We inspect flooded pipes, storage tanks and ship hulls, and we build and repair our own field equipment. We need a compact inspection ROV: a tethered underwater vehicle with a camera that one person can carry to a manhole, lower in and fly. It must move ahead, sideways, up and down, and turn on the spot. Crews change damaged drive units and adjust trim at the site, so neither job may open a dry housing. Lost working days cost us more than parts, so this is a mid-priced tool: economical to build in small numbers, but not at the expense of repair.

Our surface unit supplies power and data over one tether, and cuts the supply on a stop command or an insulation fault. Grippers and sonars come on our standard bracket.

| Need | Target or limit |
|---|---|
| Volume | 50 a year |
| Depth | 305 m (1,000 ft), IP68 |
| Water | fresh and sea, 0 to 40 °C |
| Supply at the vehicle | 400 V DC, at most 1,050 W |
| Access | 450 mm round manhole; length at most 580 mm |
| Mass, ready to dive without tool | at most 14 kg |
| Short pull ahead, standing still | at least 100 N |
| Tether pull astern | 450 N |
| Lift by hand | 250 N |
| Tool | 1 kg in air, 0.63 kg in water; four M5 screws on 72 × 46 mm; 12 V, 1 A and RS485 |
| Trim | within 5° of level, with or without tool, in both waters |
| View | 1080p, from straight down to 70° above level |
| Light | at least 2,500 lm, dimmable |

## Design

**What depth and the manhole settle**

At 305 m the water presses with 1,025 × 9.81 × 305 = 3.07 MPa, about 31 bar. Anything dry wants to be round and small, and anything that can be flooded should be.

The electronics go into an aluminium tube of 90 × 4 mm, 420 long. As a long tube it buckles at 2E/(1−ν²) × (4/86)³, about 150 bar, five times the duty. Each end closure is pushed in with 3.07 × π/4 × 84² = 17 kN. The tube's ends carry that directly, so the four 5 mm tie rods needn't; they hold the closures on in air. An acrylic dome of 67 × 4 sees 3.07 × 33.5/(2 × 4) = 13 MPa.

The main choice is where to turn 400 V into 24 V. Two 500 W converters in the same hull would need 110 mm more tray. With dome and stern plugs the vehicle would then be about 617 mm long, over the limit. I give each converter its own 42.4 mm tube low down on either side. That puts weight below the float, and each tube has water all round it for most of its length. The price is four more sealed caps to look after.

**Pushing in every direction**

A thruster has an open ring between radii of 20.5 and 35, or 25 cm². With 0.27 N m at 4,100 rpm the shaft gives 116 W, and an ideal ducted propeller would make (4ρAP²)^⅓ = 52 N. I count on 0.7 of that, 36 N.

Two thrusters facing ahead would give 72 N, which is too little. Four level ones at the corners, toed in 30°, give 4 × 36 × cos 30° = 125 N ahead and 72 N sideways. At 45° the pull ahead falls to 102 N, with nothing in hand for the stern pair, which runs backwards in its ducts when going ahead. Two more stand upright amidships. Pitch is left to ballast.

A sealed motor would need a shaft seal against 31 bar at 4,100 rpm. I flood the motors instead: epoxy-coated stators, stainless 5 mm shafts and polymer bushes. At 230 rpm/V the torque constant is 0.0415 N m/A, so 7.5 A makes 0.31 N m before drag, against the 0.27 needed. The weak point is the thrust face: 36 N on 58 mm² at 1.6 m/s is a pv of about 1 MPa·m/s. The maker's pv limit under water has to be set against that, and bush life has to be tested.

Ducts, propellers and frames are printed in ASA. At 50 vehicles a year, moulds for frames with slanting seats and cable ways would not pay. All three are printed solid, because hollows would crush at depth. Blades clear the duct by 0.8 mm, and come in both hands.

**The skeleton**

Four printed frames slide on the hull and hold thrusters, lower tubes, skids and ballast plate. A 12 × 10 mm aluminium rail along the top takes handle and tether eye. It is held by four M3 cross bolts.

- Tether: if one bolt took all 450 N, it would see 450/(2 × 5.03) = 45 MPa in double shear, and its printed lug 19 MPa in bearing. The frames pass the pull on to the stern cap's lobes and the tie rods.
- Lift: all 250 N on one handle screw, 52 mm from a rail bolt in a 175 mm span, bends the rail to 9.1 N m/117 mm³ = 78 MPa at the screw hole. 6061-T6 has about three times that.

**Heat out of closed tubes**

Each converter loses up to 56 W. It lies on a gap pad on an aluminium carrier, whose round back is pressed on the tube's bare bore by spring plungers. I estimate 0.3 K/W to the water with a film of grease and 0.5 dry. The dry case gives 28 K, or 68 °C in 40 °C water. In the main hull, six motor drivers lie on thermal pads on the tray, and two milled rails under the tray rest on the bore.

Metal sliding past a seal seat would scratch it. So each seat lies 1 mm deeper than its bore, and plastic guides enter the bore first.

**Lift, weight and the tool**

A hollow float of thin plastic would collapse, and bare foam would chip. I use closed-cell PVC foam of 250 kg/m³, routed, inside two vacuum-formed ASA shells of 1.5 mm that flood. Each litre lifts 0.78 kg in the sea. Printed trims clamp the flange, and corner bumpers guard the float.

The mass target without ballast is 10.8 kg; my tally of parts stands at 11.15 kg, with 11.83 litres displaced. At the tally there is 11.83 × 1.025 − 11.15 = 0.98 kg of spare lift in the sea. Ballast is 26 M12 bolts with nuts, 42 g each in water, so 23 leave it just afloat. They screw from below into a tapped acetal strip, and an 18 mm socket changes the trim on the closed vehicle. If the vehicle does come out at 10.8 kg, all 26 leave it about 0.23 kg light. So eleven M12 × 30 bolts with two nuts each have to come with it; they aren't in the model yet. Each is 20 g heavier in water than the plain one it replaces, which makes up 0.22 kg.

**Looking down**

The camera tilts inside the dome, dry, so the joint needs no seal. A servo drives it through 40 and 20 teeth, so ±60° becomes ±120°. It has 0.25/2 = 0.125 N m before losses; the tilting parts weigh about 0.04 kg and need at most 0.04 × 9.81 × 0.0245 = 0.01 N m.

At 50° of tilt the lens stands nearly 6 mm ahead of the bezel's face, clear of its screw heads, and straight down lies 40° off its axis. The 120° lens sees that if the picture's height covers at least 80°. Upwards, at 60° of tilt, the float's rim cuts the view at about 83°. Two lamps of five emitters each, 14 W a lamp, sit at the front of the lower tubes' line. They are dimmed in air, where nothing cools them.

**Leads, assembly and repair**

Each motor lead ends in an 8 mm in-line plug small enough to pass through duct and frame. Under the side covers it meets a harness, one per side, that plugs into the stern cap. A second plug per side serves converter and lamp. Sockets that give power have sunk female contacts; of the cap's sockets, only the tether's inlet has pins.

Frames go on the hull first, then rail, thrusters and lower tubes. Camera, tray and stern cap are wired and tested on the bench and slide in as one unit from behind. The dome end follows, then tie rods, a vacuum test, plugs, covers, ballast plate, skids and float. To change a thruster, the crew takes out three handle screws and lifts off handle and float, since the covers come out upwards. Then they unsnap one cover, part one connector and take out four screws. Threads cut in the printed frame would stand only so many changes, and a worn frame comes off only with the hull opened. So all 24 holes have threaded steel inserts, melted in, for M3 machine screws. The inserts are only 4 mm long: the holes slant toward each other and the plug's way, where 6 mm inserts would leave 0.2 mm of wall and these leave 1.2. Tightened to 0.2 N m, a screw pulls with about 0.2/(0.2 × 0.003) = 330 N. That is 330/(π × 4 × 4) = 7 MPa of shear round its insert, about a third of what solid ASA bears. Whether the thin walls hold through many changes has to be tested.

Stators, magnet rings, bushes, converters, modem, computer, camera, servo, dome, connectors and seals are bought.

**Check against the brief**

- Depth and IP68: the hull has margin by calculation; the complete vehicle is to be pressure-tested.
- Water to 40 °C: to be tested, the drivers above all.
- Supply: not shown yet. The control software has to hold the six motors to 870 W together, a limit still to be written. At 150 W each, with 13 W lost in their drivers, 29 W for the lamps and lamp drivers and about 7 W for logic, they would make 949 W, or 1,056 W through converters of 90% with the modem. With the tool port at its full 12 W it would be 1,070 W. Held back, it is (870 + 13 + 29 + 7 + 12)/0.9 + 2 = 1,036 W. Those 14 W in hand rest on the assumed 90%, so the input has to be measured at full load and the motors' limit set by it before release. The four level motors need only 600 W, so the pull ahead loses nothing.
- Access: met. It is 516 mm long without the tether's plug, which isn't modelled and may add up to 64 mm, and 298 × 266 mm fits in a circle of 400.
- Mass: met, 12.3 kg with all ballast and the eleven heavier bolts at the target mass, 12.4 kg at the tally.
- Pull ahead: to be tested; 125 N is the estimate for short bursts, and the 25 N in hand have to cover what the stern pair loses by running backwards. At the motors' continuous 0.19 N m it falls to about 88 N.
- Tether pull: met with rail bolts of A4-70. If one took all, bending over its 4 mm lug would add 225 × 2/1.6 = 280 MPa to the 45 in shear, where A4-70 yields at 450. The lug's 19 MPa is about half of what solid ASA bears.
- Lift: met, with 78 MPa in the rail, and 250 × 120/4/360 = 21 MPa in the handle's grip, where acetal yields at about 65.
- Tool: met for the bracket, by four M5 nuts in the ballast plate, and for the port.
- Trim: to be tested without a tool, and in the sea with one, where I expect to stay within 3°. In fresh water with the tool it is missed: nearly all ballast has to come off and the bow hangs about 6° down. There the tool needs a foam block that carries part of its weight, so that ballast can stay on at the stern; it has to be sized and tried before release, and it takes up room under the bow. The model doesn't yet have this block.
- View: met upwards, to about 83°. Straight down is to be tested, as it depends on the height of the lens's picture; if that covers less than 80°, the camera needs another lens.
- Light: to be tested, about 3,000 lm expected.
- Thruster change and trim with housings closed: met for trim and for a few thruster changes; to be tested for repeated ones, where the inserts' hold rests on the 7 MPa worked out above.
- Volume and cost: not costed; parts and hours have to be priced for 50 a year before release.

One more point is open: the stern and bow ducts reach 149 mm from the centre, the bumpers less. Along a flat wall the ducts touch first. Either the bumpers at both ends must reach past 149 mm, or the buyer has to say whether the ducts may take those knocks.

design.py (build123d, millimetres) builds the pieces and their assembly, and ends with product, the parts list, where each made piece names the folder of its shop programs. Its other words: bodies: what moves as one, the first standing still; joins: how the copies of a body hold; joints: a tree, each at 0 in the pose drawn; couples: gears, screws, belts and cables; cables: drawn only; order: each copy with the way it comes from, and how far; show: about six seconds of the product at work; yearly: how many are made in a year; spec: the ratings, loads, sizes and flows of such a product; drives: what moves each axis; tools: tool points with their payload; balances: it walks, flies, swims or balances. Part 1 of 4:

FILE: design.py
"""Compact six-thruster inspection ROV. x forward, y to port, z up from the skids, origin at the joint of the skids."""

import math
from functools import cache

from build123d import *


BASE = (Align.CENTER, Align.CENTER, Align.MIN)
TOP = (Align.CENTER, Align.CENTER, Align.MAX)
SIDES = (1, -1)  # port, starboard
PITCH = {2: 0.4, 2.5: 0.45, 3: 0.5, 4: 0.7, 5: 0.8, 6: 1.0, 12: 1.75}
CLEAR = {2: 2.4, 2.2: 2.6, 2.5: 2.9, 2.9: 3.4, 3: 3.4, 4: 4.5, 5: 5.5, 6: 6.6, 12: 13.5}
PILOT = {2.2: 1.8, 2.9: 2.3}  # thread-forming screws in printed plastic
GLAND = {1.5: (2.0, 1.15), 2: (2.65, 1.55)}  # O-ring cord: width and depth of its groove
LEAD_IN = 0.5
PRINT_PLAY, GLUE_PLAY, REAMED_TIGHT = 0.2, 0.1, 0.03

# Pressure hull
HULL_Z, HULL_HALF, HULL_D = 123.5, 210, 90
HULL_BORE, SEAL_BORE, SEAL_DEPTH = 82, 84, 17  # the wall buckles at 150 bar, five times the diving depth
SEAL_LEAD = (0.5, 1.8)  # radial and axial size of the lead-in for the O-rings
SEAT_RAMP = 3  # each seal seat lies 1 deeper than its bore, so that what slides in the bore passes clear of it; this ramp joins them
SLIDE_LEAD = (0.6, 4)  # radial and axial size of the lead-in on what slides in a bore
SPIGOT_D, SPIGOT_L, SPIGOT_GROOVES = 83.9, 16, (3.5, 9)
ROD_D, ROD_R, ROD_ANGLES, ROD_L, ROD_THREAD_L = 5, 51.5, (30, 150, 210, 330), 465, 16
BEZEL_R, BEZEL_T, BEZEL_BORE, LOBE_R, WAIST_R = 47.5, 3, 68, 7.5, 45.5
BEZEL_SCREW_R, BEZEL_TAP = 41.5, 8
SEAT_T = 13
SEAT_BORE, SEAT_RELIEF_D, SEAT_RELIEF_L, DOME_SEAT_D, DOME_RING = 59, 72, 16, 76, 65
DOME_D, DOME_WALL, DOME_FLANGE_D, DOME_FLANGE_T = 67, 4, 75.6, 5
DOME_X = HULL_HALF + SEAT_T - DOME_FLANGE_T
CAP_D, CAP_T, CAP_RECESS_D, CAP_RECESS_L = 91, 12, 66, 15
PORT_R, PORT_ANGLES = 30, {"thrusters": 31, "pod": -35}  # from the beam; tether on top, auxiliary socket below. Each sleeve is turned between a finger outside this ring and one inside it
SERVICE_Y, SCALLOP_D, BOOT_LEAN = 8.5, 15, 13  # vent and sensor lie low in the open middle; the recess is scalloped behind each socket; the pod plugs' boots aim at their way
PORT_D, POWER_PORT_D, PORT_PITCH, PORT_THREAD_L = 8, 14, 1.0, 10
HARNESS_SOCKET, TETHER_SOCKET, AUX_SOCKET = (POWER_PORT_D, 17, 16, 18), (12, 15, 14, 26), (10, 13, 12, 24)  # thread, across flats, barrel, height
CUP_DEPTH, SLEEVE_WALL, BOOT_Z, BOOT_REACH, BOOT_SIZE = 9, 2, 10, 13, (17, 11)  # the tether socket's cup, and the right-angle plugs
CONTACT_D, CONTACT_L, INSULATOR_SUNK = 1.4, 7, 1  # pins, and the face of an outlet's insulator under its rim
LEAD_PLUG, LEAD_SOCKET, LEAD_ENGAGED, LEAD_PITCH = (8, 18), (10, 26), 6, 0.75  # in-line connectors of thrusters and lamps: diameter, length
PENETRATOR_H, POWER_PENETRATOR_H, VENT_H, THIN_CABLE, THICK_CABLE = 12, 16, 14, 3.4, 8
ANODE, ANODE_SPOT = (4.2, 16, 10), (37.5, -1)  # hole, diameter and height
SPIGOT_TAP = 8
CAP_EARTH, CARRIER_EARTH, LOCK_WASHER = (17.5, 32.5), (6, -16), (3.2, 6, 0.5)  # the earth screws' places and their washer

# Frames, covers and undercarriage
RING_R, RING_BORE_R = 55.5, 45.3
FRAME_X, MID_X, MID_RING_X, SLEEVE_X = 160, 32, 20, 96
POD_Y, POD_Z, SADDLE_R, SADDLE_BORE_R, SADDLE_EDGE_R, LEG_W = 66, 47.5, 24.7, 21.4, 1.5, 11
SKID_W, SKID_H, SKID_NOSE, SKID_HEEL = 22, 15, (29, 7.5), 5
SKID_SCREWS, SKID_SEAT, INSERT_L = (16, 172), 7, 8
POD_LOCK_X, LAMP_LOCK_X, LOCK_TAP = 104, 190, 12  # screws through the skids, which place and clock pods and lamps
BORE_LEAD_IN = 0.8
ROOF_RELIEF, ROOF_ANGLE = 0.4, 40  # where supports stood, the ring of an end frame keeps clear of the hull
BRACKET_Y, BRACKET_T, BRACKET_Z, BRACKET_SCREWS = 26.5, 6, 53.5, (16, 185)
PLATE_INSERT, BRACKET_BOSS = (4, 6), (8, 11)  # hole and length of the plate's M3 inserts, diameter and height of their bosses
SLOT_W, SLOT_X = 7, 112
WINDOW_X, WINDOW_W, WINDOW_LEAN = 155, 12, 59  # open to the stern: the pod slides in with its cable
DRAIN_D, DRAIN_XS, DRAIN_DIP = 3, (174, 189, 204), 54
ROD_GROOVE, KEEL_R, KEEL_D, KEEL_TAP, KEEL_WALL = 5.6, 51.3, 5, 9, 3
GROOVE_R, GROOVE_ANGLES = 49.5, (46, 66)  # the thruster harness is laid in from above
WAY_Y, WAY_H, WAY_X, WAY_TOP, WAY_MOUTH, UPRIGHT_MOUTH, MOUTH_DEPTH = 54.2, 8.6, 186, 15, 21, 19, 18  # a thruster's plug passes through its seat
RAIL_W, RAIL_H, RAIL_Z = 12, 10, 171
RAIL_BOLTS, LUG_W, LUG_L, EYE_TAP = (10, 185), 20, 14, 12
COVER_ARC_R, COVER_ARC_AT, COVER_TOP, COVER_T = 90, (-30.5, -4), (33, 6), 2.2
COVER_X, COVER_GAP = (MID_X + FRAME_X) / 2, 0.4
COVER_BOTTOM, COVER_LIP_Y, HOOK_H, HOOK_HEEL, HOOK_BARB, HOOK_RAMP = 59, 40.5, 5.5, 1.2, 1.1, 1.3  # the barb reaches past the play of the rods in their grooves
COVER_NOTCH, NOTCH_DEPTH = (127, 56, 66), 6  # x, length and z of its middle
PLATE_L, PLATE_W, PLATE_T = 412, 62, 3
BALLAST_D, BALLAST_L, BALLAST_ROWS, BALLAST_PITCH = 12, 20, 13, 24
BALLAST_NUT_H, STRIP_SIZE, STRIP_SCREW_XS = 10.8, (312, 44, 8), (-132, -36, 36, 132)  # the tapped strip that takes the ballast from below
TOOL_X, TOOL_HOLES, TOOL_NUT_ROOM = 96, (72, 46), 12  # four M5 nuts for a gripper or sonar
TOOL_NUT = (6.4, 8.7, 2)  # self-clinching: shank, body and height

# Thrusters: z runs toward the nose, x toward the foot
LEVEL_X, LEVEL_Y, TOE_IN, UPRIGHT_Y, UPRIGHT_Z = 204, 99, 30, 103.5, 119
DUCT_HALF, DUCT_R, DUCT_TAIL_R, DUCT_KNEE = 36.5, 39.5, 36.5, 14
DUCT_BORE_R, DUCT_MOUTH_R, DUCT_THROAT = 35, 37.4, 4
CONE_R, CONE_START, CONE_TIP = 20.5, 23, 60.5
STRUT_Z, STRUT_CHORD, STRUT_T, LEAD_STRUT_T = 13, 17, 4.5, 6.6
FOOT_X, FOOT_W, FOOT_Z, FOOT_POCKET, MOUNT_W = 43.5, 24, (-24, 27), 1.5, 30
FOOT_SCREW_X, FOOT_SCREW_Y, FOOT_SCREW_ZS, FOOT_SCREW_LEAN, FOOT_SCREW_SPLAY = 38.5, 7.5, (24, -18), 30, 25
THRUSTER_INSERT = (4, 4, 8)  # hole and length of the frames' M3 inserts, and how deep under the screws' seats they begin
WELL_D, WELL_R, FLUSH_D = 6.2, 8.75, 2.5
NOSE_SCREW_R, NOSE_SEAT, NOSE_BOSS_D, NOSE_BOSS_H = 15, 30, 7, 2
BLADE_TIP_R, BLADE_Z = 34.2, -12
BLADE_SECTIONS = ((17, 25, 3.6, 33), (26, 21.5, 2.8, 24), (35, 18.5, 2.2, 19))  # radius, chord, thickness, pitch angle
MOTOR_FACE, FLANGE_T, FLANGE_D, WEB_T, WEB_BORE, HUB_BORE = 7, 5, 34.6, 3, 15, 34
MOTOR_SCREW_R, MOTOR_SCREW_ANGLES, LEAD_R, LEAD_HOLE, LEAD_BEND = 11.5, (60, 180, 300), 11, 5, 11
LEAD_GROOVE, LIP_Z, KEYHOLE_LEAN = 4, 17, 35  # the lead lies in an open groove of the strut, and its plug passes a slanting hole in the foot
POST_D, POST_END, POST_SHOULDER_D = 8.96, -15, 11.5
STATOR_D, STATOR_BORE, STATOR_TOP, STATOR_L, TEETH, COIL_H = 28, 9, -1.5, 12, 9, 2.4
ROTOR_D, ROTOR_BORE, ROTOR_TOP, MAGNETS, AIR_GAP = 35, 32.4, 0.5, 12, 0.4
BELL_BACK, BELL_T, BELL_SPIGOT, BELL_BOSS_D = -24, 5, 2, 10
SHAFT_D, JOURNAL_D, SHAFT_L, KNURL_L, END_PLAY = 5, 4.96, 38.5, 7, 0.1  # the collar sets the end play
BUSH_OVERSIZE, BUSH_PLAY = 0.03, 0.05  # a bush's oversize for its H7 seat, and the play left in its bore once it is pressed in
THRUST_WASHER = (5.05, 10, 0.5)
MOTOR_BUSH, COLLAR_D, COLLAR_L, COLLAR_SCREW_L = (5, 6, 6, 10, 0.5), 10, 6, 4  # bush: bore, outside, length, flange and its thickness
PROP_TOP, PROP_BORE, PROP_SEAT = 1.2, 35.3, -30

# Lower tubes and lamps
TUBE_D, TUBE_BORE, TUBE_X = 42.4, 36, (-234, 99)
TUBE_SEAL_BORE, TUBE_SEAL_DEPTH, PLUG_D, PLUG_L, PLUG_GROOVES, PLUG_T = 38, 13, 37.9, 12, (2.5, 7), 10
TAIL_L, TAIL_D, TAIL_END_D, TAIL_EDGE = 25, 43.5, 38, 1.5
TIE_L, TIE_ENGAGED, TIE_TAP, PLUG_PORT_Y, PLUG_TAP = 170, 12, 12, 8, 13
TAIL_VENT_Y, TAIL_WELL_D, SPANNER_HOLE, SPANNER_PITCH = 8, 15.5, (4, 6), 24  # a sunk test plug, and holes for a face spanner
CARRIER_D, CARRIER_L, CARRIER_WALL, CARRIER_FLAT, CARRIER_HOLE, CARRIER_TAP = 35.6, 225, 7.9, -6, 9, 7
CARRIER_SCREW, CARRIER_FLOAT = (12.5, 0), 0.4  # the carrier hangs on two shoulder screws in line with the tie, free to settle on the wall
SHOULDER_SCREW = (4, 8, 7, 7, 3)  # shoulder and its length, length of the M3 thread, head and its height
CARRIER_BOSS, CARRIER_PLUNGERS = (-138, -160), (-143, -153)  # the raised part that takes the tie's thread and two plungers
TROUGH_W, TROUGH_R, CHEEK_TOP, CHEEK_START = 24, 5.5, 12, -30  # the converter lies between two cheeks, which begin behind the room for the shoulder screws and their key
GUIDE_D, GUIDE_L, GUIDE_WALL, GUIDE_FLOOR, GUIDE_SCREW_Y = 35.4, 35, 1.6, 4, -11.5  # a plastic nose leads the carrier past the seal seat
PLUNGER = (6, 6, 6.5, 1, 5)  # spring plunger: body and its length, collar and its height, plastic ball
PLUNGER_HOLE_L = 7.5
PLUNGER_OUT = 0.8  # the ball is pressed in by half its travel of 1.6, at 9 N; free, it falls 0.2 short of a seal seat
CONVERTER_PAD, PAD_CORNER, PAD_SQUEEZED = (22, 92, 0.5), 5, 0.4
CONVERTER_Z, CONVERTER_SIZE, CONVERTER_PITCH, CONVERTER_EAR = -79, (22, 12, 110), 102, 2
LAMP_X, LAMP_D, LAMP_BEZEL_T, LAMP_CLEAR_D, LAMP_CONE_D, LAMP_SCREW_R, LAMP_SEAT = 210, 42.4, 9, 25, 34, 17, 6.5
LAMP_L, GLASS_D, GLASS_T, GLASS_SUNK, GLASS_PLAY, GLASS_RING = 42, 28, 6, 1.5, 0.3, 22.5
LAMP_BORE, LAMP_DEPTH, LAMP_PORT_Y, LAMP_LEAD_HOLE, LAMP_TAP, LAMP_WELL_D, LAMP_CLOCK = 20, 13, 5.5, 6, 7, 4.9, 10
REFLECTOR_D, REFLECTOR_THROAT, REFLECTOR_MOUTH, REFLECTOR_PLAY = 19.8, 15.5, 18.2, 0.3

# Float: heights count from the flange
FLOAT_Z, FLOAT_BOW, FLOAT_STERN, FLOAT_SIDE, FLOAT_BOW_Y, FLOAT_SWEEP = 204, 223, -214, 116.5, 75, 17
NOTCH_R, SHOULDER_R, CORNER_R, FLOAT_DRAFT, FLOAT_EDGE_R = 53, 22, 18, 3, 4.5
CROWN_H, CROWN_R, CROWN_FADE, DROOP_X, DROOP_R = 36, 510, 0.6, 60, 1000
CHANNEL_H, CHANNEL_Y, CHANNEL_X = 25, (12, 32), (72, 160)
WING_H, KEEL_H, KEEL_Y, KEEL_X, ARCH_H, ARCH_Y, ARCH_BOW_Y = 33, 11.5, (58, 98), (110, 210), 18.5, (8, 62), 42
STATIONS = range(-220, 241, 20)
BUTTOCKS = (0, 5, 11, 16, 22, 28, 34, 42, 52, 62, 74, 86, 98, 114, 130)
SHELL_T, SHELL_FLANGE, SHELL_FLANGE_T, CORE_GAP, CORE_INSET = 1.5, 10, 1.3, 0.7, 5.5
TRIM_W, TRIM_H, TRIM_GAP, BOLT_LINE, BUMPER_W, BUMPER_H, BUMPER_EDGE = 12, 4.75, 0.6, 6.5, 17, 10, 1.5
FLANGE_SPOTS = ((153, 103), (116, 115), (76, 125), (47, 101), (19, 60), (-19, 60), (-45, 96), (-86, 123), (-145, 123), (-220, 30))
BOW_BUMPER_SPOTS, STERN_BUMPER_SPOTS = ((200, 89), (230, 50)), ((-195, 123), (-220, 90))
BOW_BUMPER_ENDS, STERN_BUMPER_ENDS = (186, 39), (-186, 80)  # x on the side, y across the end
HANDLE_X, HANDLE_HALF, HANDLE_T, HANDLE_H, HANDLE_ENDS, HANDLE_EDGE = -2, 149, 18, 36.5, (12, 15), 2
HANDLE_SOLE, HANDLE_TOE = 0.15, ((74, 0.15), (130, 6.7), (149, 7.3))
GRIP_HALF, GRIP_H, GRIP_SIDE_H, GRIP_R = 52.5, 25, 16, 6
HANDLE_HOLES = ((77.5, 18.5, 16.5), (95.5, 17, 13.5), (109, 15.5, 8), (119, 14, 5.5))  # from the middle, height, diameter
HANDLE_SCREWS, HANDLE_SEAT, HANDLE_WELL_D = ((-60, 3), (60, 3), (140, 8.5)), 12, 9  # x and the height of the spacer's top
FLOOD_D, FLOOD_SPOTS = 4, [(x, s * 60) for x in (-120, 80) for s in SIDES]  # the shells flood and drain through the keels
SPACER_D, SPACER_FLANGE_D, SPACER_FLANGE_T, SPACER_HOLE = 10, 16, 4.4, 10.5

# Camera tilt: x forward from the tilt axis
TILT_X, TILT_POSE, TILT_RANGE, LOOK, SERVO_TRAVEL = 216, 16, 120, 70, 130
CAMERA_PITCH, CAMERA_PLATE, CAMERA_FRONT, CAMERA_PLATE_T, LENS_D, LENS_FRONT = 28, 34, 7, 2, 14, 24.5
CAMERA_PCB, CAMERA_PCB_T, HOLDER_W = 32, 1.2, 17
CRADLE_W, CRADLE_BACK, CRADLE_WINDOW, CRADLE_BOSS_D, STOP_R, PIN_D, PIN_L, TILT_PLAY = 36, -5, 22, 9, 10, 3, 14, 0.3
MODULE, PINION_TEETH, GEAR_TEETH, BACKLASH, GEAR_Y, GEAR_W, DRIVE_PIN_R = 1, 20, 40, 0.1, 18.5, 4, 5
GEAR_BORE, GEAR_SCREW_R, GEAR_WELL, PINION_BORE, DRIVE_PIN_D, DRIVE_PIN_HOLE = 5, 5.5, (4.4, 1.7), 3.03, 2, 1.98
TILT_BUSH, ARM_T, ARM_R, FORK_T, FORK_D, FORK_BORE, FORK_GAP = (3, 4.5, 4, 7.5, 0.75), 3.25, 4.5, 3.5, 81.4, 63, 1
SERVO_Y, SERVO_SIZE, SERVO_OFFSET, SERVO_HOLES, SERVO_WALL, SERVO_EAR = 8, (12, 23, 23.5), 5.5, (8.5, -19.5), 4, 3
GEAR_CENTRES = MODULE * (PINION_TEETH + GEAR_TEETH) / 2
ARM_Y = GEAR_Y + GEAR_W + TILT_PLAY + TILT_BUSH[4]
FORK_X = HULL_HALF - SPIGOT_L - FORK_GAP - TILT_X
COUNTERSINK_D = 6.8

# Electronics
TRAY_T, TRAY_TOP, TRAY_X, TRAY_W, TRAY_BEND_R = 3, -8, (-158, 154), 78, 3
HEAT_RAIL_X, HEAT_RAIL_Y, HEAT_RAIL_L, HEAT_RAIL_H, HEAT_RAIL_R, HEAT_RAIL_SCREWS = 34.5, 28, 184, 14, 40.96, [(x, 31.5) for x in (-51, 0, 51)]
TRAY_POST_D = 10  # the post carries the plunger that holds the rails down
GLIDE_L, GLIDE_SCREWS, GLIDE_PILOT_L = 27, [(x, 32.5) for x in (-7, 7)], 8  # plastic glides lead the rails past the seal seat
PRONG_W, TAB_TOP, TAB_SCREW, GROMMET_X, GROMMET = 8, 9, (36, 3), 90, (5, 8, 11, 1.5)  # grommet: bore, hole, flange and its thickness
PCB_T, PCB_CORNER, PCB_HOLE, STANDOFF_D, STANDOFF_L = 1.6, 2, 3.2, 4.2, 6
PAD_W, PAD_T = 16, 3.6  # squeezed to 3 between tray and board
DRIVER_SIZE, DRIVER_HOLES, DRIVER_BRIDGE = (48, 28), ((-20, -10), (20, 10)), (8, 0)
DRIVER_XS, DRIVER_Y, POWER_X, CONTROL_X, COMPUTER_X, MODEM_X = (-42, 9, 60), 19, -113, 124, 42, -104
POWER_SIZE, POWER_HOLES = (84, 66), [(x, y) for x in (-38, 38) for y in (-29, 29)]
CONTROL_SIZE, CONTROL_HOLES = (54, 62), [(x, y) for x in (-23, 23) for y in (-27, 27)]
MODULE_SIZE, MODULE_HOLES = (80, 52), [(x, y) for x in (-36, 36) for y in (-22, 22)]
MODEM_CASE = (62, 42, 13)
LED_BOARD_D, DESICCANT_X, PROBE_X = 19.6, -19, 142
DRIVER_PLUGS = {"supply": (-18.5, 4.5), "motor": (18.5, -1), "signal": (-9, -10.5)}
POWER_PLUGS = {"feed": (-25, 15), "lamp": (-4, 28), "aux": (-28, 0), "link": (11, 0), "branch": ((35, 6), (35, 17), (24, 26))}
CONTROL_PLUGS = {"drivers": ((-12.5, 27), (-22.5, 17), (0.5, 27)), "link": (-22.5, 0), "servo": (22.5, 14), "computer": (22.5, 0), "leak": (22.5, -14), "depth": (13, -27)}


def polar(r, angle):
    return r * math.cos(math.radians(angle)), r * math.sin(math.radians(angle))


def axis(origin, z, x=None):
    """A place whose z points along z."""
    return Plane(origin=origin, x_dir=x, z_dir=z).location


def lengthwise(x, y=0, z=HULL_Z, way=1):
    """A place with z along the vehicle and y up."""
    return axis((x, y, z), (way, 0, 0), (0, way, 0))


def turned(profile):
    """The half section of a round piece, from its corners (r, z)."""
    with BuildSketch(Plane.XZ) as section:
        Polygon(*profile, align=None)
    return section.sketch


def bore(places, d, depth):
    """Round holes down the z of each place."""
    with Locations(*places):
        Cylinder(d / 2, depth, align=TOP, mode=Mode.SUBTRACT)


def well(places, d, height):
    """Room for a screw's head and its driver, up the z of each place."""
    with Locations(*places):
        Cylinder(d / 2, height, align=BASE, mode=Mode.SUBTRACT)


def tapped(places, d, depth, pitch=None):
    """Blind threads, drilled three pitches deeper."""
    pitch = pitch or PITCH[d]
    bore(places, d, depth)
    bore(places, d - pitch, depth + 3 * pitch)


def on_face(spots, z, way=1):
    """Places on a face across z, looking out of it."""
    return [Pos(x, y, z) * Rot(0 if way > 0 else 180, 0, 0) for x, y in spots]


def spigot(d, length, grooves, cord):
    """Corners of a spigot below z = 0 with its O-ring grooves, from the tip up."""
    r, (width, depth) = d / 2, GLAND[cord]
    floor = r + 0.05 - depth
    corners = [(r - 0.8, -length), (r, -length + 0.8)]
    for z in reversed(grooves):
        corners += [(r, -z - width), (floor, -z - width), (floor, -z), (r, -z)]
    return corners + [(r, 0)]


def sealed_tube(d, inside, seat, depth, half):
    """Corners of a tube with a seal seat and a lead-in at each end."""
    end = [(d / 2, half - LEAD_IN), (d / 2 - LEAD_IN, half), (seat / 2 + SEAL_LEAD[0], half), (seat / 2, half - SEAL_LEAD[1]), (seat / 2, half - depth), (inside / 2, half - depth - SEAT_RAMP)]
    return end + [(r, -z) for r, z in reversed(end)]


def face_gland(ring, cord, z):
    """The groove for an O-ring in a face."""
    width, depth = GLAND[cord]
    r = (ring + cord) / 2
    return [(r - width / 2, z), (r + width / 2, z), (r + width / 2, z - depth), (r - width / 2, z - depth)]


# Pressure hull

ROD_SPOTS = [polar(ROD_R, a) for a in ROD_ANGLES]
BEZEL_SPOTS = [polar(BEZEL_SCREW_R, a) for a in range(30, 360, 60)]
PORT_SPOTS = {use: [(s * x, y) for s in SIDES] for use, angle in PORT_ANGLES.items() for x, y in [polar(PORT_R, angle)]}
SOCKET_PORTS = {AUX_SOCKET[0]: [(0, -PORT_R)], TETHER_SOCKET[0]: [(0, PORT_R)], POWER_PORT_D: PORT_SPOTS["thrusters"] + PORT_SPOTS["pod"]}
SOCKET_SPOTS = [spot for spots in SOCKET_PORTS.values() for spot in spots]
CAP_PORTS = {PORT_D: [(s * SERVICE_Y, 0) for s in SIDES], **SOCKET_PORTS}
TAB_SPOTS = [(s * TAB_SCREW[0], TAB_SCREW[1]) for s in SIDES]
HULL_PROFILE = sealed_tube(HULL_D, HULL_BORE, SEAL_BORE, SEAL_DEPTH, HULL_HALF)
HULL_SPIGOT = spigot(SPIGOT_D, SPIGOT_L, SPIGOT_GROOVES, 2)
DOME_SEAT_Z = SEAT_T - DOME_FLANGE_T
SEAT_FRONT_BORE = [(DOME_SEAT_D / 2 + LEAD_IN, SEAT_T), (DOME_SEAT_D / 2, SEAT_T - LEAD_IN), (DOME_SEAT_D / 2, DOME_SEAT_Z), (SEAT_BORE / 2, DOME_SEAT_Z)]
SEAT_REAR_BORE = [(SEAT_BORE / 2, SEAT_RELIEF_L - SPIGOT_L), (SEAT_RELIEF_D / 2, SEAT_RELIEF_L - SPIGOT_L), (SEAT_RELIEF_D / 2, -SPIGOT_L)]
CAP_RECESS = [(0, CAP_RECESS_L - SPIGOT_L), (CAP_RECESS_D / 2, CAP_RECESS_L - SPIGOT_L), (CAP_RECESS_D / 2, -SPIGOT_L)]


def make_hull_tube():
    with BuildPart() as tube:
        revolve(turned(HULL_PROFILE))
    return tube.part


@cache
def bezel_outline():
    """Round at top and bottom, with a lobe on each tie rod and a waist that clears the bow ducts."""
    lobe = Vector(*ROD_SPOTS[0])
    flank = ROD_ANGLES[0] + math.degrees(math.acos((BEZEL_R - LOBE_R) / ROD_R))
    reach = WAIST_R - LOBE_R - lobe.X
    waist = (reach**2 + lobe.Y**2) / (-2 * reach) - LOBE_R
    low = lobe + (Vector(WAIST_R + waist, 0) - lobe).normalized() * LOBE_R
    high = lobe + Vector(*polar(LOBE_R, flank))
    with BuildSketch() as outline:
        with BuildLine():
            RadiusArc((WAIST_R, 0), low, waist)
            RadiusArc(low, high, -LOBE_R)
            Line(high, polar(BEZEL_R, flank))
            RadiusArc(polar(BEZEL_R, flank), (0, BEZEL_R), -BEZEL_R)
            mirror(about=Plane.YZ)
            mirror(about=Plane.XZ)
        make_face()
    return outline.sketch


def make_seat_ring():
    with BuildPart() as ring:
        extrude(bezel_outline(), SEAT_T, dir=(0, 0, 1))
        revolve(turned([(0, 0), (0, -SPIGOT_L), *HULL_SPIGOT]))
        revolve(turned([(0, SEAT_T), *SEAT_FRONT_BORE, *SEAT_REAR_BORE, (0, -SPIGOT_L)]), mode=Mode.SUBTRACT)
        revolve(turned(face_gland(DOME_RING, 2, DOME_SEAT_Z)), mode=Mode.SUBTRACT)
        bore(on_face(ROD_SPOTS, SEAT_T), CLEAR[5], SEAT_T)
        tapped(on_face(BEZEL_SPOTS, SEAT_T), 3, BEZEL_TAP)
    return ring.part


def make_bezel():
    with BuildPart() as bezel:
        extrude(bezel_outline(), BEZEL_T, dir=(0, 0, 1))
        Hole(BEZEL_BORE / 2)
        bore(on_face(ROD_SPOTS, BEZEL_T), CLEAR[5], BEZEL_T)
        bore(on_face(BEZEL_SPOTS, BEZEL_T), CLEAR[3], BEZEL_T)
    return bezel.part


@cache
def cap_outline():
    with BuildSketch() as outline:
        Circle(CAP_D / 2)
        for angle in ROD_ANGLES[:2]:
            SlotCenterToCenter(2 * ROD_R, 2 * LOBE_R, rotation=angle)
        fillet(outline.vertices().filter_by(lambda v: abs(Vector(v).length - CAP_D / 2) < 0.01 and abs(v.Y) > 1), 5.5)
    return outline.sketch


def make_stern_cap():
    with BuildPart() as cap:
        extrude(cap_outline(), CAP_T)
        revolve(turned([(0, 0), *CAP_RECESS, *HULL_SPIGOT]))
        bore(on_face(ROD_SPOTS, CAP_T), CLEAR[5], CAP_T)
        bore(on_face(SOCKET_SPOTS, -SPIGOT_L, -1), SCALLOP_D, CAP_RECESS_L)
        for d, spots in CAP_PORTS.items():  # M8, M10, M12 and M14 x 1 bulkhead fittings
            bore(on_face(spots, CAP_T), d, CAP_T + SPIGOT_L)
        tapped(on_face([ANODE_SPOT], CAP_T), 4, SPIGOT_TAP)
        tapped(on_face([*TAB_SPOTS, CAP_EARTH], -SPIGOT_L, -1), 3, SPIGOT_TAP)
    return cap.part


def make_tie_rod():
    with BuildPart() as rod:  # plain where the leads pass under it, with M5 at each end
        Cylinder(ROD_D / 2, ROD_L, align=TOP)
        chamfer(rod.edges().filter_by(GeomType.CIRCLE), LEAD_IN)
    return rod.part


# Thrusters

def level_thruster(end, side):
    nose, foot = polar(1, -TOE_IN), polar(1, -TOE_IN - 90)
    return axis((end * LEVEL_X, side * LEVEL_Y, HULL_Z), (end * nose[0], side * nose[1], 0), (end * foot[0], side * foot[1], 0))


def upright_thruster(side):
    return axis((0, side * UPRIGHT_Y, UPRIGHT_Z), (0, 0, 1), (0, -side, 0))


# The foot's screws lean toward the duct's mouths and past the hub, so that a straight driver reaches them.
FOOT_SCREWS = [Pos(FOOT_SCREW_X, s * FOOT_SCREW_Y, z) * Rot(0, 0, -s * FOOT_SCREW_SPLAY) * Rot(0, -90 + math.copysign(FOOT_SCREW_LEAN, z), 0) for z in FOOT_SCREW_ZS for s in SIDES]
KEYHOLE = Pos(FOOT_X, 0, STRUT_Z) * Rot(0, KEYHOLE_LEAN - 90, 0)
MOTOR_SPOTS = [polar(MOTOR_SCREW_R, a) for a in MOTOR_SCREW_ANGLES]
NOSE_SPOTS = [(0, s * NOSE_SCREW_R) for s in SIDES]
WELL_SPOTS, FLUSH_SPOTS = [(s * WELL_R, 0) for s in SIDES], [(0, s * WELL_R) for s in SIDES]
FLANGE_BACK = MOTOR_FACE - FLANGE_T
BELL_FRONT, COLLAR_Z = POST_END - MOTOR_BUSH[4] - END_PLAY - THRUST_WASHER[2], MOTOR_FACE + MOTOR_BUSH[4] + END_PLAY
MOTOR_BASE_PROFILE = [(POST_D / 2 - 0.3, POST_END), (POST_D / 2, POST_END + 0.3), (POST_D / 2, STATOR_TOP), (POST_SHOULDER_D / 2, STATOR_TOP), (POST_SHOULDER_D / 2, FLANGE_BACK),
                      (FLANGE_D / 2, FLANGE_BACK), (FLANGE_D / 2, MOTOR_FACE - LEAD_IN), (FLANGE_D / 2 - LEAD_IN, MOTOR_FACE)]
BELL_PROFILE = [(BELL_BOSS_D / 2, BELL_FRONT), (BELL_BOSS_D / 2, BELL_BACK + BELL_T + BELL_SPIGOT), (ROTOR_BORE / 2 - 0.42, BELL_BACK + BELL_T + BELL_SPIGOT),
                (ROTOR_BORE / 2 - 0.02, BELL_BACK + BELL_T + BELL_SPIGOT - 0.4), (ROTOR_BORE / 2 - 0.02, BELL_BACK + BELL_T), (ROTOR_D / 2, BELL_BACK + BELL_T),
                (ROTOR_D / 2, BELL_BACK + LEAD_IN), (ROTOR_D / 2 - LEAD_IN, BELL_BACK)]


def cone_section(start):
    """A pointed arch on a cylinder that begins at z = start."""
    with BuildSketch(Plane.XZ) as section:
        with BuildLine():
            arc = TangentArc((CONE_R, CONE_START), (0.4, CONE_TIP), tangent=(0, 1))
            Polyline(arc @ 1, (0, CONE_TIP), (0, start), (CONE_R, start), *[arc @ 0] * (start < CONE_START))
        make_face()
    return section.sketch


def make_duct():
    with BuildPart() as duct:
        with BuildSketch(Plane.XZ):
            with BuildLine():
                Polyline((DUCT_MOUTH_R, DUCT_HALF), (DUCT_R, DUCT_HALF), (DUCT_R, DUCT_KNEE))
                Spline((DUCT_R, DUCT_KNEE), (DUCT_TAIL_R, -DUCT_HALF), tangents=((0, -1), (-0.09, -1)))
                Polyline((DUCT_TAIL_R, -DUCT_HALF), (DUCT_BORE_R, -DUCT_HALF), (DUCT_BORE_R, DUCT_THROAT))
                TangentArc((DUCT_BORE_R, DUCT_THROAT), (DUCT_MOUTH_R, DUCT_HALF), tangent=(0, 1))
            make_face()
        revolve()
        with BuildSketch(Plane.XY.offset(FOOT_Z[0])):
            with Locations((FOOT_X, 0)):
                Rectangle(FOOT_X / 3, FOOT_W, align=(Align.MAX, Align.CENTER))
            Circle(DUCT_TAIL_R + 0.4, mode=Mode.SUBTRACT)
        extrude(amount=FOOT_Z[1] - FOOT_Z[0])
        chamfer(duct.faces().filter_by(Axis.X).sort_by(Axis.X)[-1].edges(), LEAD_IN)
        for angle in range(0, 360, 90):
            with BuildSketch(Plane.YZ.rotated((0, 0, angle)).offset(CONE_R - 2)):
                with Locations((0, STRUT_Z)):
                    Ellipse((STRUT_T if angle else LEAD_STRUT_T) / 2, STRUT_CHORD / 2)
                    if not angle:  # two lips, between which the lead lies
                        Rectangle(LEAD_STRUT_T, STRUT_CHORD, align=(Align.CENTER, Align.MIN), mode=Mode.SUBTRACT)
                        Rectangle(LEAD_STRUT_T, LIP_Z - STRUT_Z, align=(Align.CENTER, Align.MIN))
            extrude(amount=DUCT_MOUTH_R - CONE_R + 2)
        web = MOTOR_FACE + WEB_T
        revolve(turned([(WEB_BORE / 2, MOTOR_FACE), (FLANGE_D / 2 + PRINT_PLAY, MOTOR_FACE), (FLANGE_D / 2 + PRINT_PLAY, FLANGE_BACK), (CONE_R, FLANGE_BACK),
                        (CONE_R, CONE_START), (HUB_BORE / 2, CONE_START), (HUB_BORE / 2, web), (WEB_BORE / 2, web)]))
        with Locations(*on_face(NOSE_SPOTS, web)):
            Cylinder(NOSE_BOSS_D / 2, CONE_START + NOSE_BOSS_H - web, align=BASE)
        bore(on_face(NOSE_SPOTS, CONE_START + NOSE_BOSS_H), PILOT[2.9], 13)
        bore(on_face(MOTOR_SPOTS, web), CLEAR[3], WEB_T)
        with Locations((0, 0, MOTOR_FACE)):  # the plug comes through the web's bore, and the lead moves aside into this slot
            Box(HUB_BORE / 2 + LEAD_HOLE / 2, LEAD_GROOVE, STRUT_Z - MOTOR_FACE, align=(Align.MIN, Align.CENTER, Align.MIN), mode=Mode.SUBTRACT)
        with Locations((0, 0, STRUT_Z)):  # open toward the nose, through hub and strut
            Box(DUCT_BORE_R + 2, LEAD_GROOVE, LIP_Z - STRUT_Z, align=(Align.MIN, Align.CENTER, Align.MIN), mode=Mode.SUBTRACT)
            Box(CONE_R + 1, LEAD_GROOVE, CONE_START - STRUT_Z, align=(Align.MIN, Align.CENTER, Align.MIN), mode=Mode.SUBTRACT)
        bore([axis((FOOT_X, 0, STRUT_Z), (1, 0, 0))], LEAD_GROOVE, FOOT_X - LEAD_R)
        with Locations(KEYHOLE):
            Cylinder(WAY_H / 2, 2 * (FOOT_X - CONE_R), mode=Mode.SUBTRACT)
        bore(FOOT_SCREWS, CLEAR[3], 9)
        well(FOOT_SCREWS, WELL_D, 12)
    return duct.part


def make_nose_cone():
    with BuildPart() as cone:
        revolve(cone_section(CONE_START))
        well(on_face(NOSE_SPOTS, CONE_START), NOSE_BOSS_D + 2 * PRINT_PLAY, NOSE_BOSS_H + PRINT_PLAY)
        bore(on_face(NOSE_SPOTS, NOSE_SEAT), CLEAR[2.9], NOSE_SEAT - CONE_START)
        well(on_face(NOSE_SPOTS, NOSE_SEAT), WELL_D, CONE_TIP - NOSE_SEAT)
    return cone.part


@cache
def make_right_propeller():
    with BuildPart() as blade:
        for r, chord, thickness, pitch in BLADE_SECTIONS:
            with BuildSketch(Plane.YZ.offset(r)):
                with Locations((0, BLADE_Z)):
                    Ellipse(chord / 2, thickness / 2, rotation=pitch)
        loft()
        Cylinder(BLADE_TIP_R, 2 * DUCT_HALF, mode=Mode.INTERSECT)
    with BuildPart() as propeller:
        revolve(cone_section(-PROP_TOP).mirror(Plane.XY))
        with PolarLocations(0, 3):
            add(blade.part)
        revolve(turned([(0, PROP_TOP), (PROP_BORE / 2 + LEAD_IN, PROP_TOP), (PROP_BORE / 2, PROP_TOP - LEAD_IN), (PROP_BORE / 2, BELL_BACK), (0, BELL_BACK)]), mode=Mode.SUBTRACT)
        bore(on_face(WELL_SPOTS, BELL_BACK), CLEAR[3], BELL_BACK - PROP_SEAT)
        bore(on_face(WELL_SPOTS, PROP_SEAT), WELL_D, CONE_TIP)
        bore(on_face(FLUSH_SPOTS, BELL_BACK), FLUSH_D, CONE_TIP)
    return propeller.part


def make_left_propeller():
    with BuildPart() as propeller:
        add(make_right_propeller())
        mirror(about=Plane.XZ, mode=Mode.REPLACE)
    return propeller.part


def make_motor_base():
    with BuildPart() as base:
        r = MOTOR_BUSH[1] / 2
        revolve(turned([(r, POST_END), *MOTOR_BASE_PROFILE, (r + 0.3, MOTOR_FACE), (r, MOTOR_FACE - 0.3)]))
        bore(on_face(MOTOR_SPOTS, MOTOR_FACE), 3, FLANGE_T)
        with BuildSketch(Plane.XY.offset(FLANGE_BACK)):  # open to the rim: the stator's lead is laid in with its plug on
            SlotCenterPoint((FLANGE_D / 2, 0), (LEAD_R, 0), LEAD_HOLE)
        extrude(amount=FLANGE_T, mode=Mode.SUBTRACT)
    return base.part


def make_rotor_bell():
    with BuildPart() as bell:
        r = (SHAFT_D - REAMED_TIGHT) / 2
        revolve(turned([(r, BELL_FRONT - 0.3), (r + 0.3, BELL_FRONT), *BELL_PROFILE, (r, BELL_BACK)]))
        bore(on_face(WELL_SPOTS, BELL_FRONT), 3, BELL_FRONT - BELL_BACK)
        bore(on_face(FLUSH_SPOTS, BELL_FRONT), FLUSH_D, BELL_FRONT - BELL_BACK)
    return bell.part


def make_motor_shaft():
    with BuildPart() as shaft:  # knurled where the bell is pressed on
        Cylinder(JOURNAL_D / 2, SHAFT_L, align=BASE)
        Cylinder(SHAFT_D / 2, KNURL_L + LEAD_IN, align=BASE)
        chamfer(shaft.edges().filter_by(GeomType.CIRCLE).sort_by(Axis.Z)[::3], LEAD_IN)
    return shaft.part


# Frames

SADDLE_Z = POD_Z + SADDLE_BORE_R - TUBE_D / 2  # pods and lamps lie on the saddles' floors
LOCK_XS = (POD_LOCK_X, LAMP_LOCK_X)


def lead_groove(start, length):
    """Open to the float, on both sides of the top rail."""
    with BuildSketch() as groove:
        with Locations((0, HULL_Z)):
            Polygon((0, 0), *(polar(2 * RING_R, a) for a in GROOVE_ANGLES), align=None)
            Circle(GROOVE_R, mode=Mode.SUBTRACT)
        mirror(about=Plane.YZ)
    extrude(across(groove.sketch, start), length, dir=(1, 0, 0), mode=Mode.SUBTRACT)


def lead_ins(ring_ends, saddle_ends):
    """Chamfers at the mouths of the hull's bore and of the saddles."""
    bores = [(ring_ends, 0, HULL_Z, RING_BORE_R), *((saddle_ends, s * POD_Y, SADDLE_Z, SADDLE_BORE_R) for s in SIDES)]
    for ends, y, z, r in bores:
        with Locations(lengthwise(ends[0], y, z), lengthwise(ends[1], y, z, -1)):
            Cone(r + BORE_LEAD_IN, r - BORE_LEAD_IN, 2 * BORE_LEAD_IN, align=BASE, mode=Mode.SUBTRACT)


def saddles(start, end):
    """Both saddles on their feet, rounded at each end but the one where the half frames meet."""
    with BuildPart() as saddle:
        with BuildSketch(Plane.YZ.offset(start)):
            with Locations((0, POD_Z)):
                Circle(SADDLE_R)
                Rectangle(SKID_W, POD_Z - SKID_H, align=(Align.CENTER, Align.MAX))
        extrude(amount=end - start)
        fillet(saddle.faces().filter_by(Axis.X).edges().filter_by(lambda e: e.center().X > 1 and e.center().Z > SKID_H + 1), SADDLE_EDGE_R)
        bore([lengthwise(end, 0, SADDLE_Z)], 2 * SADDLE_BORE_R, end - start)
    return copies(saddle.part, [Pos(0, s * POD_Y) for s in SIDES])


def frame_section(ring):
    """A ring, or its lower part, with the legs down to the saddles and the walls that carry the ballast plate."""
    lean, leg = math.degrees(math.atan2(POD_Y, HULL_Z - POD_Z)), math.hypot(POD_Y, HULL_Z - POD_Z)
    with BuildSketch() as section:
        with Locations((0, HULL_Z)):
            add(ring)
            for s in SIDES:
                Rectangle(LEG_W, leg - SADDLE_BORE_R - 1, rotation=s * lean, align=(Align.CENTER, Align.MAX))
        with Locations(*[(s * BRACKET_Y, BRACKET_Z) for s in SIDES]):
            Rectangle(BRACKET_T, HULL_Z - BRACKET_Z - RING_BORE_R * 0.75, align=(Align.CENTER, Align.MIN))
    return section.sketch


@cache
def frame_openings():
    """What runs through every frame: hull, tie rods, keel rod and top rail."""
    with BuildSketch() as openings:
        with Locations((0, HULL_Z)):
            Circle(RING_BORE_R)
            with Locations(*[Rot(0, 0, a) * Pos(ROD_R + ROD_GROOVE / 2, 0) for a in ROD_ANGLES]):
                SlotCenterToCenter(ROD_GROOVE, ROD_GROOVE)
        with Locations((0, HULL_Z - KEEL_R)):
            Circle(KEEL_D / 2 + PRINT_PLAY)
        with Locations((0, RAIL_Z - PRINT_PLAY / 2)):
            Rectangle(RAIL_W + PRINT_PLAY, 2 * RAIL_H, align=(Align.CENTER, Align.MIN))
    return openings.sketch


def across(sketch, x):
    return Plane.YZ.offset(x) * sketch


def rail_lug(x):
    with Locations((x, 0, RAIL_Z)):
        Box(LUG_L, LUG_W, RAIL_H, align=BASE)


def frame_holes(bolt_x, skid_x, bracket_x):
    seats = [axis((bolt_x, s * LUG_W / 2, RAIL_Z + RAIL_H / 2), (0, s, 0)) for s in SIDES]
    bore(seats[:1], CLEAR[3], LUG_W)
    well(seats, 9.5, RING_R / 2)
    feet = on_face([(skid_x, s * POD_Y) for s in SIDES], SKID_H, -1)
    bore(feet, 5, INSERT_L + 1.5)
    bosses = on_face([(bracket_x, s * BRACKET_Y) for s in SIDES], BRACKET_Z, -1)
    with Locations(*bosses):
        Cylinder(BRACKET_BOSS[0] / 2, BRACKET_BOSS[1], align=TOP)
    bore(bosses, PLATE_INSERT[0], PLATE_INSERT[1] + 1.5)


def thruster_seat(thruster, mouth):
    """Room for the duct, the pocket that locates its foot, the holes for its screws, and the mouth that takes its plug."""
    with Locations(thruster):
        Cylinder(DUCT_R + 1, 2 * DUCT_HALF + 2, mode=Mode.SUBTRACT)
        with Locations((FOOT_X, 0, sum(FOOT_Z) / 2)):
            Box(FOOT_X / 3, FOOT_W + 2 * PRINT_PLAY, FOOT_Z[1] - FOOT_Z[0] + 2 * PRINT_PLAY, align=(Align.MAX, Align.CENTER, Align.CENTER), mode=Mode.SUBTRACT)
        with Locations((FOOT_X - 1, 0, WAY_TOP)):
            Box(MOUTH_DEPTH, *mouth, align=(Align.MIN, Align.CENTER, Align.MAX), mode=Mode.SUBTRACT)
    holes, (d, length, start) = [thruster * screw for screw in FOOT_SCREWS], THRUSTER_INSERT
    bore(holes, d, start + length)
    bore(holes, CLEAR[3], start + length + 0.6)  # room for the screw's tip


def lead_way(x0, x1, z):
    with Locations(((x0 + x1) / 2, 0, z)):
        Box(x1 - x0, 2 * WAY_Y, WAY_H, mode=Mode.SUBTRACT)


def end_frame(saddle_start):
    length, thruster = HULL_HALF - FRAME_X, level_thruster(1, 1)
    nose, tail = [(thruster * Pos(FOOT_X - FOOT_POCKET, 0, z)).position for z in (FOOT_Z[1] + 2, FOOT_Z[0] - 2)]
    with BuildSketch() as ring:
        Circle(RING_R)
    with BuildSketch() as roof:
        with Locations((0, HULL_Z)):
            Circle(RING_BORE_R + ROOF_RELIEF)
            Rectangle(2 * polar(RING_BORE_R, 90 - ROOF_ANGLE)[0], RING_R, align=(Align.CENTER, Align.MIN), mode=Mode.INTERSECT)
    with BuildPart() as frame:
        extrude(across(frame_section(ring.sketch), FRAME_X), length, dir=(1, 0, 0))
        add(saddles(saddle_start, HULL_HALF))
        with BuildSketch(Plane.XY.offset(HULL_Z)):
            Polygon((nose.X, RING_BORE_R - 3), (nose.X, nose.Y), (tail.X, tail.Y), (FRAME_X, tail.Y), (FRAME_X, RING_BORE_R - 3), align=None)
            mirror(about=Plane.XZ)
        extrude(amount=MOUNT_W / 2, both=True)
        rail_lug(RAIL_BOLTS[1])
        extrude(across(frame_openings(), FRAME_X), length, dir=(1, 0, 0), mode=Mode.SUBTRACT)
        extrude(across(roof.sketch, FRAME_X), length, dir=(1, 0, 0), mode=Mode.SUBTRACT)
        keel = [lengthwise(HULL_HALF, 0, HULL_Z - KEEL_R)]
        with Locations(*keel):
            Cylinder(KEEL_D / 2 + 2 * PRINT_PLAY, KEEL_WALL, align=TOP)
        bore(keel, CLEAR[3], KEEL_WALL)
        frame_holes(RAIL_BOLTS[1], SKID_SCREWS[1], BRACKET_SCREWS[1])
        for side in SIDES:
            thruster_seat(level_thruster(1, side), (WAY_H, WAY_MOUTH))
        lead_way(FRAME_X, WAY_X, HULL_Z)
    return frame.part

def make_bow_frame():
    with BuildPart() as frame:
        add(end_frame(SLEEVE_X))
        lead_ins((FRAME_X, HULL_HALF), (SLEEVE_X, HULL_HALF))
        bore(on_face([(x, s * POD_Y) for x in LOCK_XS for s in SIDES], SKID_H, -1), CLEAR[4], POD_Z - SKID_H)
        for s in SIDES:
            with Locations((SLOT_X, s * POD_Y, POD_Z)):  # the lamp slides in with its lead
                Box(HULL_HALF - SLOT_X, SLOT_W, SADDLE_R + 1, align=(Align.MIN, Align.CENTER, Align.MIN), mode=Mode.SUBTRACT)
            with Locations(Pos(WINDOW_X, s * POD_Y, POD_Z) * Rot(s * WINDOW_LEAN, 0, 0)):
                Box(WINDOW_X - SLEEVE_X, WINDOW_W, SADDLE_R + 1, align=(Align.MAX, Align.CENTER, Align.MIN), mode=Mode.SUBTRACT)
    return frame.part


def make_stern_frame():
    with BuildPart() as frame:
        add(end_frame(FRAME_X))
        lead_ins((FRAME_X, HULL_HALF), (FRAME_X, HULL_HALF))
        lead_groove(FRAME_X, HULL_HALF - FRAME_X)
        well([Pos(x, s * POD_Y, POD_Z) * Rot(-s * (90 + DRAIN_DIP), 0, 0) for x in DRAIN_XS for s in SIDES], DRAIN_D, SADDLE_R + 1)
    return frame.part


def make_half_frame():
    with BuildSketch() as ring:
        Circle(RING_R)
    with BuildSketch() as cradle:
        Circle(RING_R)
        with Locations((0, -RING_R * 0.6)):
            Rectangle(2 * RING_R, RING_R, align=(Align.CENTER, Align.MAX), mode=Mode.INTERSECT)
    with BuildPart() as frame:
        extrude(across(frame_section(ring.sketch), 0), MID_RING_X, dir=(1, 0, 0))
        extrude(across(frame_section(cradle.sketch), MID_RING_X), MID_X - MID_RING_X, dir=(1, 0, 0))
        add(saddles(0, MID_X))
        with Locations((0, 0, UPRIGHT_Z + sum(FOOT_Z) / 2)):
            Box(MID_RING_X, 2 * (UPRIGHT_Y - FOOT_X + FOOT_POCKET), FOOT_Z[1] - FOOT_Z[0] + 4, align=(Align.MIN, Align.CENTER, Align.CENTER))
        rail_lug(RAIL_BOLTS[0])
        extrude(across(frame_openings(), 0), MID_X, dir=(1, 0, 0), mode=Mode.SUBTRACT)
        with Locations((0, 0, HULL_Z)):
            with Locations(*[(0, *polar(ROD_R + ROD_GROOVE, a)) for a in ROD_ANGLES[2:]]):  # the lower rod grooves open downward
                Box(MID_RING_X, ROD_GROOVE + 1, ROD_GROOVE, align=(Align.MIN, Align.CENTER, Align.MAX), mode=Mode.SUBTRACT)
        lead_ins((0, MID_RING_X), (0, MID_X))
        well([lengthwise(MID_RING_X)], 2 * (RING_BORE_R + BORE_LEAD_IN), MID_X - MID_RING_X)
        lead_groove(0, MID_RING_X)
        frame_holes(RAIL_BOLTS[0], SKID_SCREWS[0], BRACKET_SCREWS[0])
        for side in SIDES:
            thruster_seat(upright_thruster(side), (UPRIGHT_MOUTH, WAY_H))
        lead_way(0, MID_RING_X, UPRIGHT_Z + WAY_TOP - WAY_H / 2)
    return frame.part


def flank(z):
    return COVER_ARC_AT[0] + math.sqrt(COVER_ARC_R**2 - (z - COVER_ARC_AT[1]) ** 2), z


@cache
def make_stern_cover():
    """A side panel whose flank springs open, so that its two hooks snap over the tie rods."""
    (top, bevel), (y, z), barb = COVER_TOP, ROD_SPOTS[0], ROD_D / 2 - HOOK_BARB
    with BuildSketch() as outer:
        with BuildLine():
            Polyline((0, top), (flank(top - bevel)[0] - bevel, top), flank(top - bevel))
            RadiusArc(flank(top - bevel), flank(-COVER_BOTTOM - 2 * COVER_T), COVER_ARC_R)
            Polyline(flank(-COVER_BOTTOM - 2 * COVER_T), (0, -COVER_BOTTOM - 2 * COVER_T), (0, top))
        make_face()
    with BuildSketch() as hooks:
        Polygon((y, z - HOOK_HEEL), (COVER_ARC_R, z - HOOK_HEEL), (COVER_ARC_R, z + HOOK_H), (COVER_LIP_Y, z + HOOK_H), (COVER_LIP_Y, z + barb + HOOK_RAMP), (y - ROD_D / 2, z + barb), (y, z + barb), align=None)
        with Locations((y, z)):
            Circle(ROD_D / 2 + PRINT_PLAY / 2, mode=Mode.SUBTRACT)
        mirror(about=Plane.XZ)
    with BuildSketch() as section:
        add(outer.sketch)
        offset(outer.sketch, -COVER_T, mode=Mode.SUBTRACT)
        add(hooks.sketch)
        add(outer.sketch, mode=Mode.INTERSECT)
        with Locations((0, top)):
            Rectangle(2 * COVER_LIP_Y, top, mode=Mode.SUBTRACT)
        with Locations((RING_R / 2, -COVER_BOTTOM)):
            Rectangle(RING_R, 2 * COVER_BOTTOM, align=(Align.MIN, Align.MIN), mode=Mode.INTERSECT)
        fillet(section.vertices().group_by(Axis.Y)[0], LEAD_IN + PRINT_PLAY)
    with BuildPart() as cover:
        extrude(across(Pos(0, HULL_Z) * section.sketch, 0), (FRAME_X - MID_X) / 2 - COVER_GAP, dir=(1, 0, 0), both=True)
    return cover.part


@cache
def make_port_cover():
    x, length, z = COVER_NOTCH
    y, drop = flank(z - HULL_Z)
    with BuildPart() as cover:
        add(make_stern_cover())
        with BuildSketch(Plane((x - COVER_X, y, z), (1, 0, 0), (0, y - COVER_ARC_AT[0], drop - COVER_ARC_AT[1]))):  # for the leads of lamp and converter
            RectangleRounded(length, 2 * NOTCH_DEPTH, NOTCH_DEPTH / 2)
        extrude(amount=3 * COVER_T, both=True, mode=Mode.SUBTRACT)
    return cover.part


def make_starboard_cover():
    with BuildPart() as cover:
        add(make_port_cover())
        mirror(about=Plane.XZ, mode=Mode.REPLACE)
    return cover.part


def make_skid():
    with BuildPart() as skid:
        with BuildSketch(Plane.XZ):
            Polygon((PRINT_PLAY, SKID_H), (PRINT_PLAY, SKID_HEEL), (SKID_HEEL, 0), (HULL_HALF - SKID_NOSE[0], 0), (HULL_HALF, SKID_NOSE[1]), (HULL_HALF, SKID_H), align=None)
        extrude(amount=SKID_W / 2, both=True)
        chamfer(skid.faces().sort_by(Axis.Z)[-1].edges(), 0.4)
        with Locations(*on_face([(x, 0) for x in SKID_SCREWS + LOCK_XS], 0, -1)):
            CounterBoreHole(CLEAR[4] / 2, 4, SKID_SEAT)
    return skid.part


RAIL_BOLT_XS = [s * x for x in RAIL_BOLTS for s in SIDES]
HANDLE_SCREW_XS = [HANDLE_X + x for x, _ in HANDLE_SCREWS]
BRACKET_SPOTS = [(e * x, s * BRACKET_Y) for x in BRACKET_SCREWS for e in SIDES for s in SIDES]
BALLAST_SPOTS = [((k - BALLAST_ROWS // 2) * BALLAST_PITCH, s * BALLAST_PITCH / 2) for k in range(BALLAST_ROWS) for s in SIDES]
TOOL_SPOTS = [(TOOL_X + e * TOOL_HOLES[0] / 2, s * TOOL_HOLES[1] / 2) for e in SIDES for s in SIDES]
STRIP_SPOTS = [(x, 0) for x in STRIP_SCREW_XS]


def make_top_rail():
    with BuildPart() as rail:
        Box(2 * HULL_HALF, RAIL_W, RAIL_H)
        bore(on_face([(x, 0) for x in HANDLE_SCREW_XS], RAIL_H / 2), 5, RAIL_H)
        bore([axis((x, RAIL_W / 2, 0), (0, 1, 0)) for x in RAIL_BOLT_XS], CLEAR[3], RAIL_W)
        tapped([axis((-HULL_HALF, 0, 0), (-1, 0, 0))], 5, EYE_TAP)
    return rail.part


def make_keel_rod():
    with BuildPart() as rod:
        half = HULL_HALF - KEEL_WALL
        Cylinder(KEEL_D / 2, 2 * half)
        tapped([*on_face([(0, 0)], half), *on_face([(0, 0)], -half, -1)], 3, KEEL_TAP)
    return rod.part


def make_ballast_plate():
    with BuildPart() as plate:
        with BuildSketch():
            RectangleRounded(PLATE_L, PLATE_W, 2)
        extrude(amount=PLATE_T)
        bore(on_face(BALLAST_SPOTS, PLATE_T), CLEAR[BALLAST_D], PLATE_T)
        bore(on_face(TOOL_SPOTS, PLATE_T), TOOL_NUT[0], PLATE_T)
        bore(on_face(BRACKET_SPOTS + STRIP_SPOTS, PLATE_T), CLEAR[3], PLATE_T)
    return plate.part


@cache
def strip_outline():
    with BuildSketch() as outline:
        RectangleRounded(*STRIP_SIZE[:2], 3)
        with Locations(*TOOL_SPOTS):
            Circle(TOOL_NUT_ROOM / 2, mode=Mode.SUBTRACT)
    return outline.sketch


def make_ballast_strip():
    """Lies on the plate. Each ballast bolt, with its nut run back under its head, screws into it from below; the plastic neither seizes nor lets them rattle loose."""
    height = STRIP_SIZE[2]
    with BuildPart() as strip:
        extrude(strip_outline(), height)
        bore(on_face(BALLAST_SPOTS, height), BALLAST_D, height)
        bore(on_face(STRIP_SPOTS, height), 3, height)
    return strip.part


# Lower tubes and lamps

TUBE_HALF = (TUBE_X[1] - TUBE_X[0]) / 2
TUBE_PROFILE = sealed_tube(TUBE_D, TUBE_BORE, TUBE_SEAL_BORE, TUBE_SEAL_DEPTH, TUBE_HALF)
TUBE_SPIGOT = spigot(PLUG_D, PLUG_L, PLUG_GROOVES, 1.5)
PLUG_HEAD = [(TUBE_D / 2, 0), (TUBE_D / 2, PLUG_T - LEAD_IN), (TUBE_D / 2 - LEAD_IN, PLUG_T)]
TAIL_HEAD = [(TAIL_D / 2 - LEAD_IN, 0), (TAIL_D / 2, LEAD_IN), (TAIL_D / 2, 3), (TAIL_END_D / 2, TAIL_L - TAIL_EDGE), (TAIL_END_D / 2 - TAIL_EDGE, TAIL_L)]
CARRIER_SPOTS = [(s * CARRIER_SCREW[0], CARRIER_SCREW[1]) for s in SIDES]
CONVERTER_ZS = [CONVERTER_Z + s * CONVERTER_PITCH / 2 for s in SIDES]
FLAT_SPOTS = [*((0, z) for z in CONVERTER_ZS), CARRIER_EARTH]
CARRIER_DROP, CARRIER_GAP = (TUBE_BORE - CARRIER_D) / 2, SHOULDER_SCREW[1] - CARRIER_WALL
CARRIER_TOP = TUBE_BORE / 2 - PLUNGER_OUT - PLUNGER[3]
PAD_ZS = [CONVERTER_Z + s * (CONVERTER_PAD[1] / 2 + LEAD_IN) for s in SIDES]
CARRIER_CUTS = [(CARRIER_TOP, -CARRIER_WALL, -CARRIER_L), (CHEEK_TOP, -CARRIER_WALL, CARRIER_BOSS[0]), (CARRIER_FLAT, CARRIER_BOSS[1], -CARRIER_L), (CARRIER_FLAT, -CARRIER_WALL, CHEEK_START)]  # floor, from, to
CARRIER_POCKETS = [(CARRIER_FLAT, CHEEK_START + 2 * TROUGH_R, CARRIER_BOSS[0]), (CARRIER_FLAT - PAD_SQUEEZED, *PAD_ZS)]  # the trough, and the pad's recess in its floor
CARRIER_PROFILE = [(CARRIER_D / 2 - SLIDE_LEAD[0], -CARRIER_L), (CARRIER_D / 2, SLIDE_LEAD[1] - CARRIER_L), (CARRIER_D / 2, 0)]
SPANNER_SPOTS = [(s * SPANNER_PITCH / 2, 0) for s in SIDES]
POD_LOCK_Z, LAMP_LOCK_Z = POD_LOCK_X - TUBE_X[1], LAMP_LOCK_X - LAMP_X
LAMP_SPOTS = [polar(LAMP_SCREW_R, a - LAMP_CLOCK) for a in range(0, 360, 60)]
GLASS_SEAT_R = (GLASS_D + GLASS_PLAY) / 2
LAMP_OUTSIDE = [(LAMP_D / 2 - 1, -LAMP_L), (LAMP_D / 2, -LAMP_L + 1), (LAMP_D / 2, 0)]
LAMP_INSIDE = [(GLASS_SEAT_R + 0.3, 0), (GLASS_SEAT_R, -0.3), (GLASS_SEAT_R, -GLASS_SUNK), (LAMP_BORE / 2, -GLASS_SUNK), (LAMP_BORE / 2, -LAMP_DEPTH), (0, -LAMP_DEPTH)]
GLASS_PROUD = GLASS_T - GLASS_SUNK
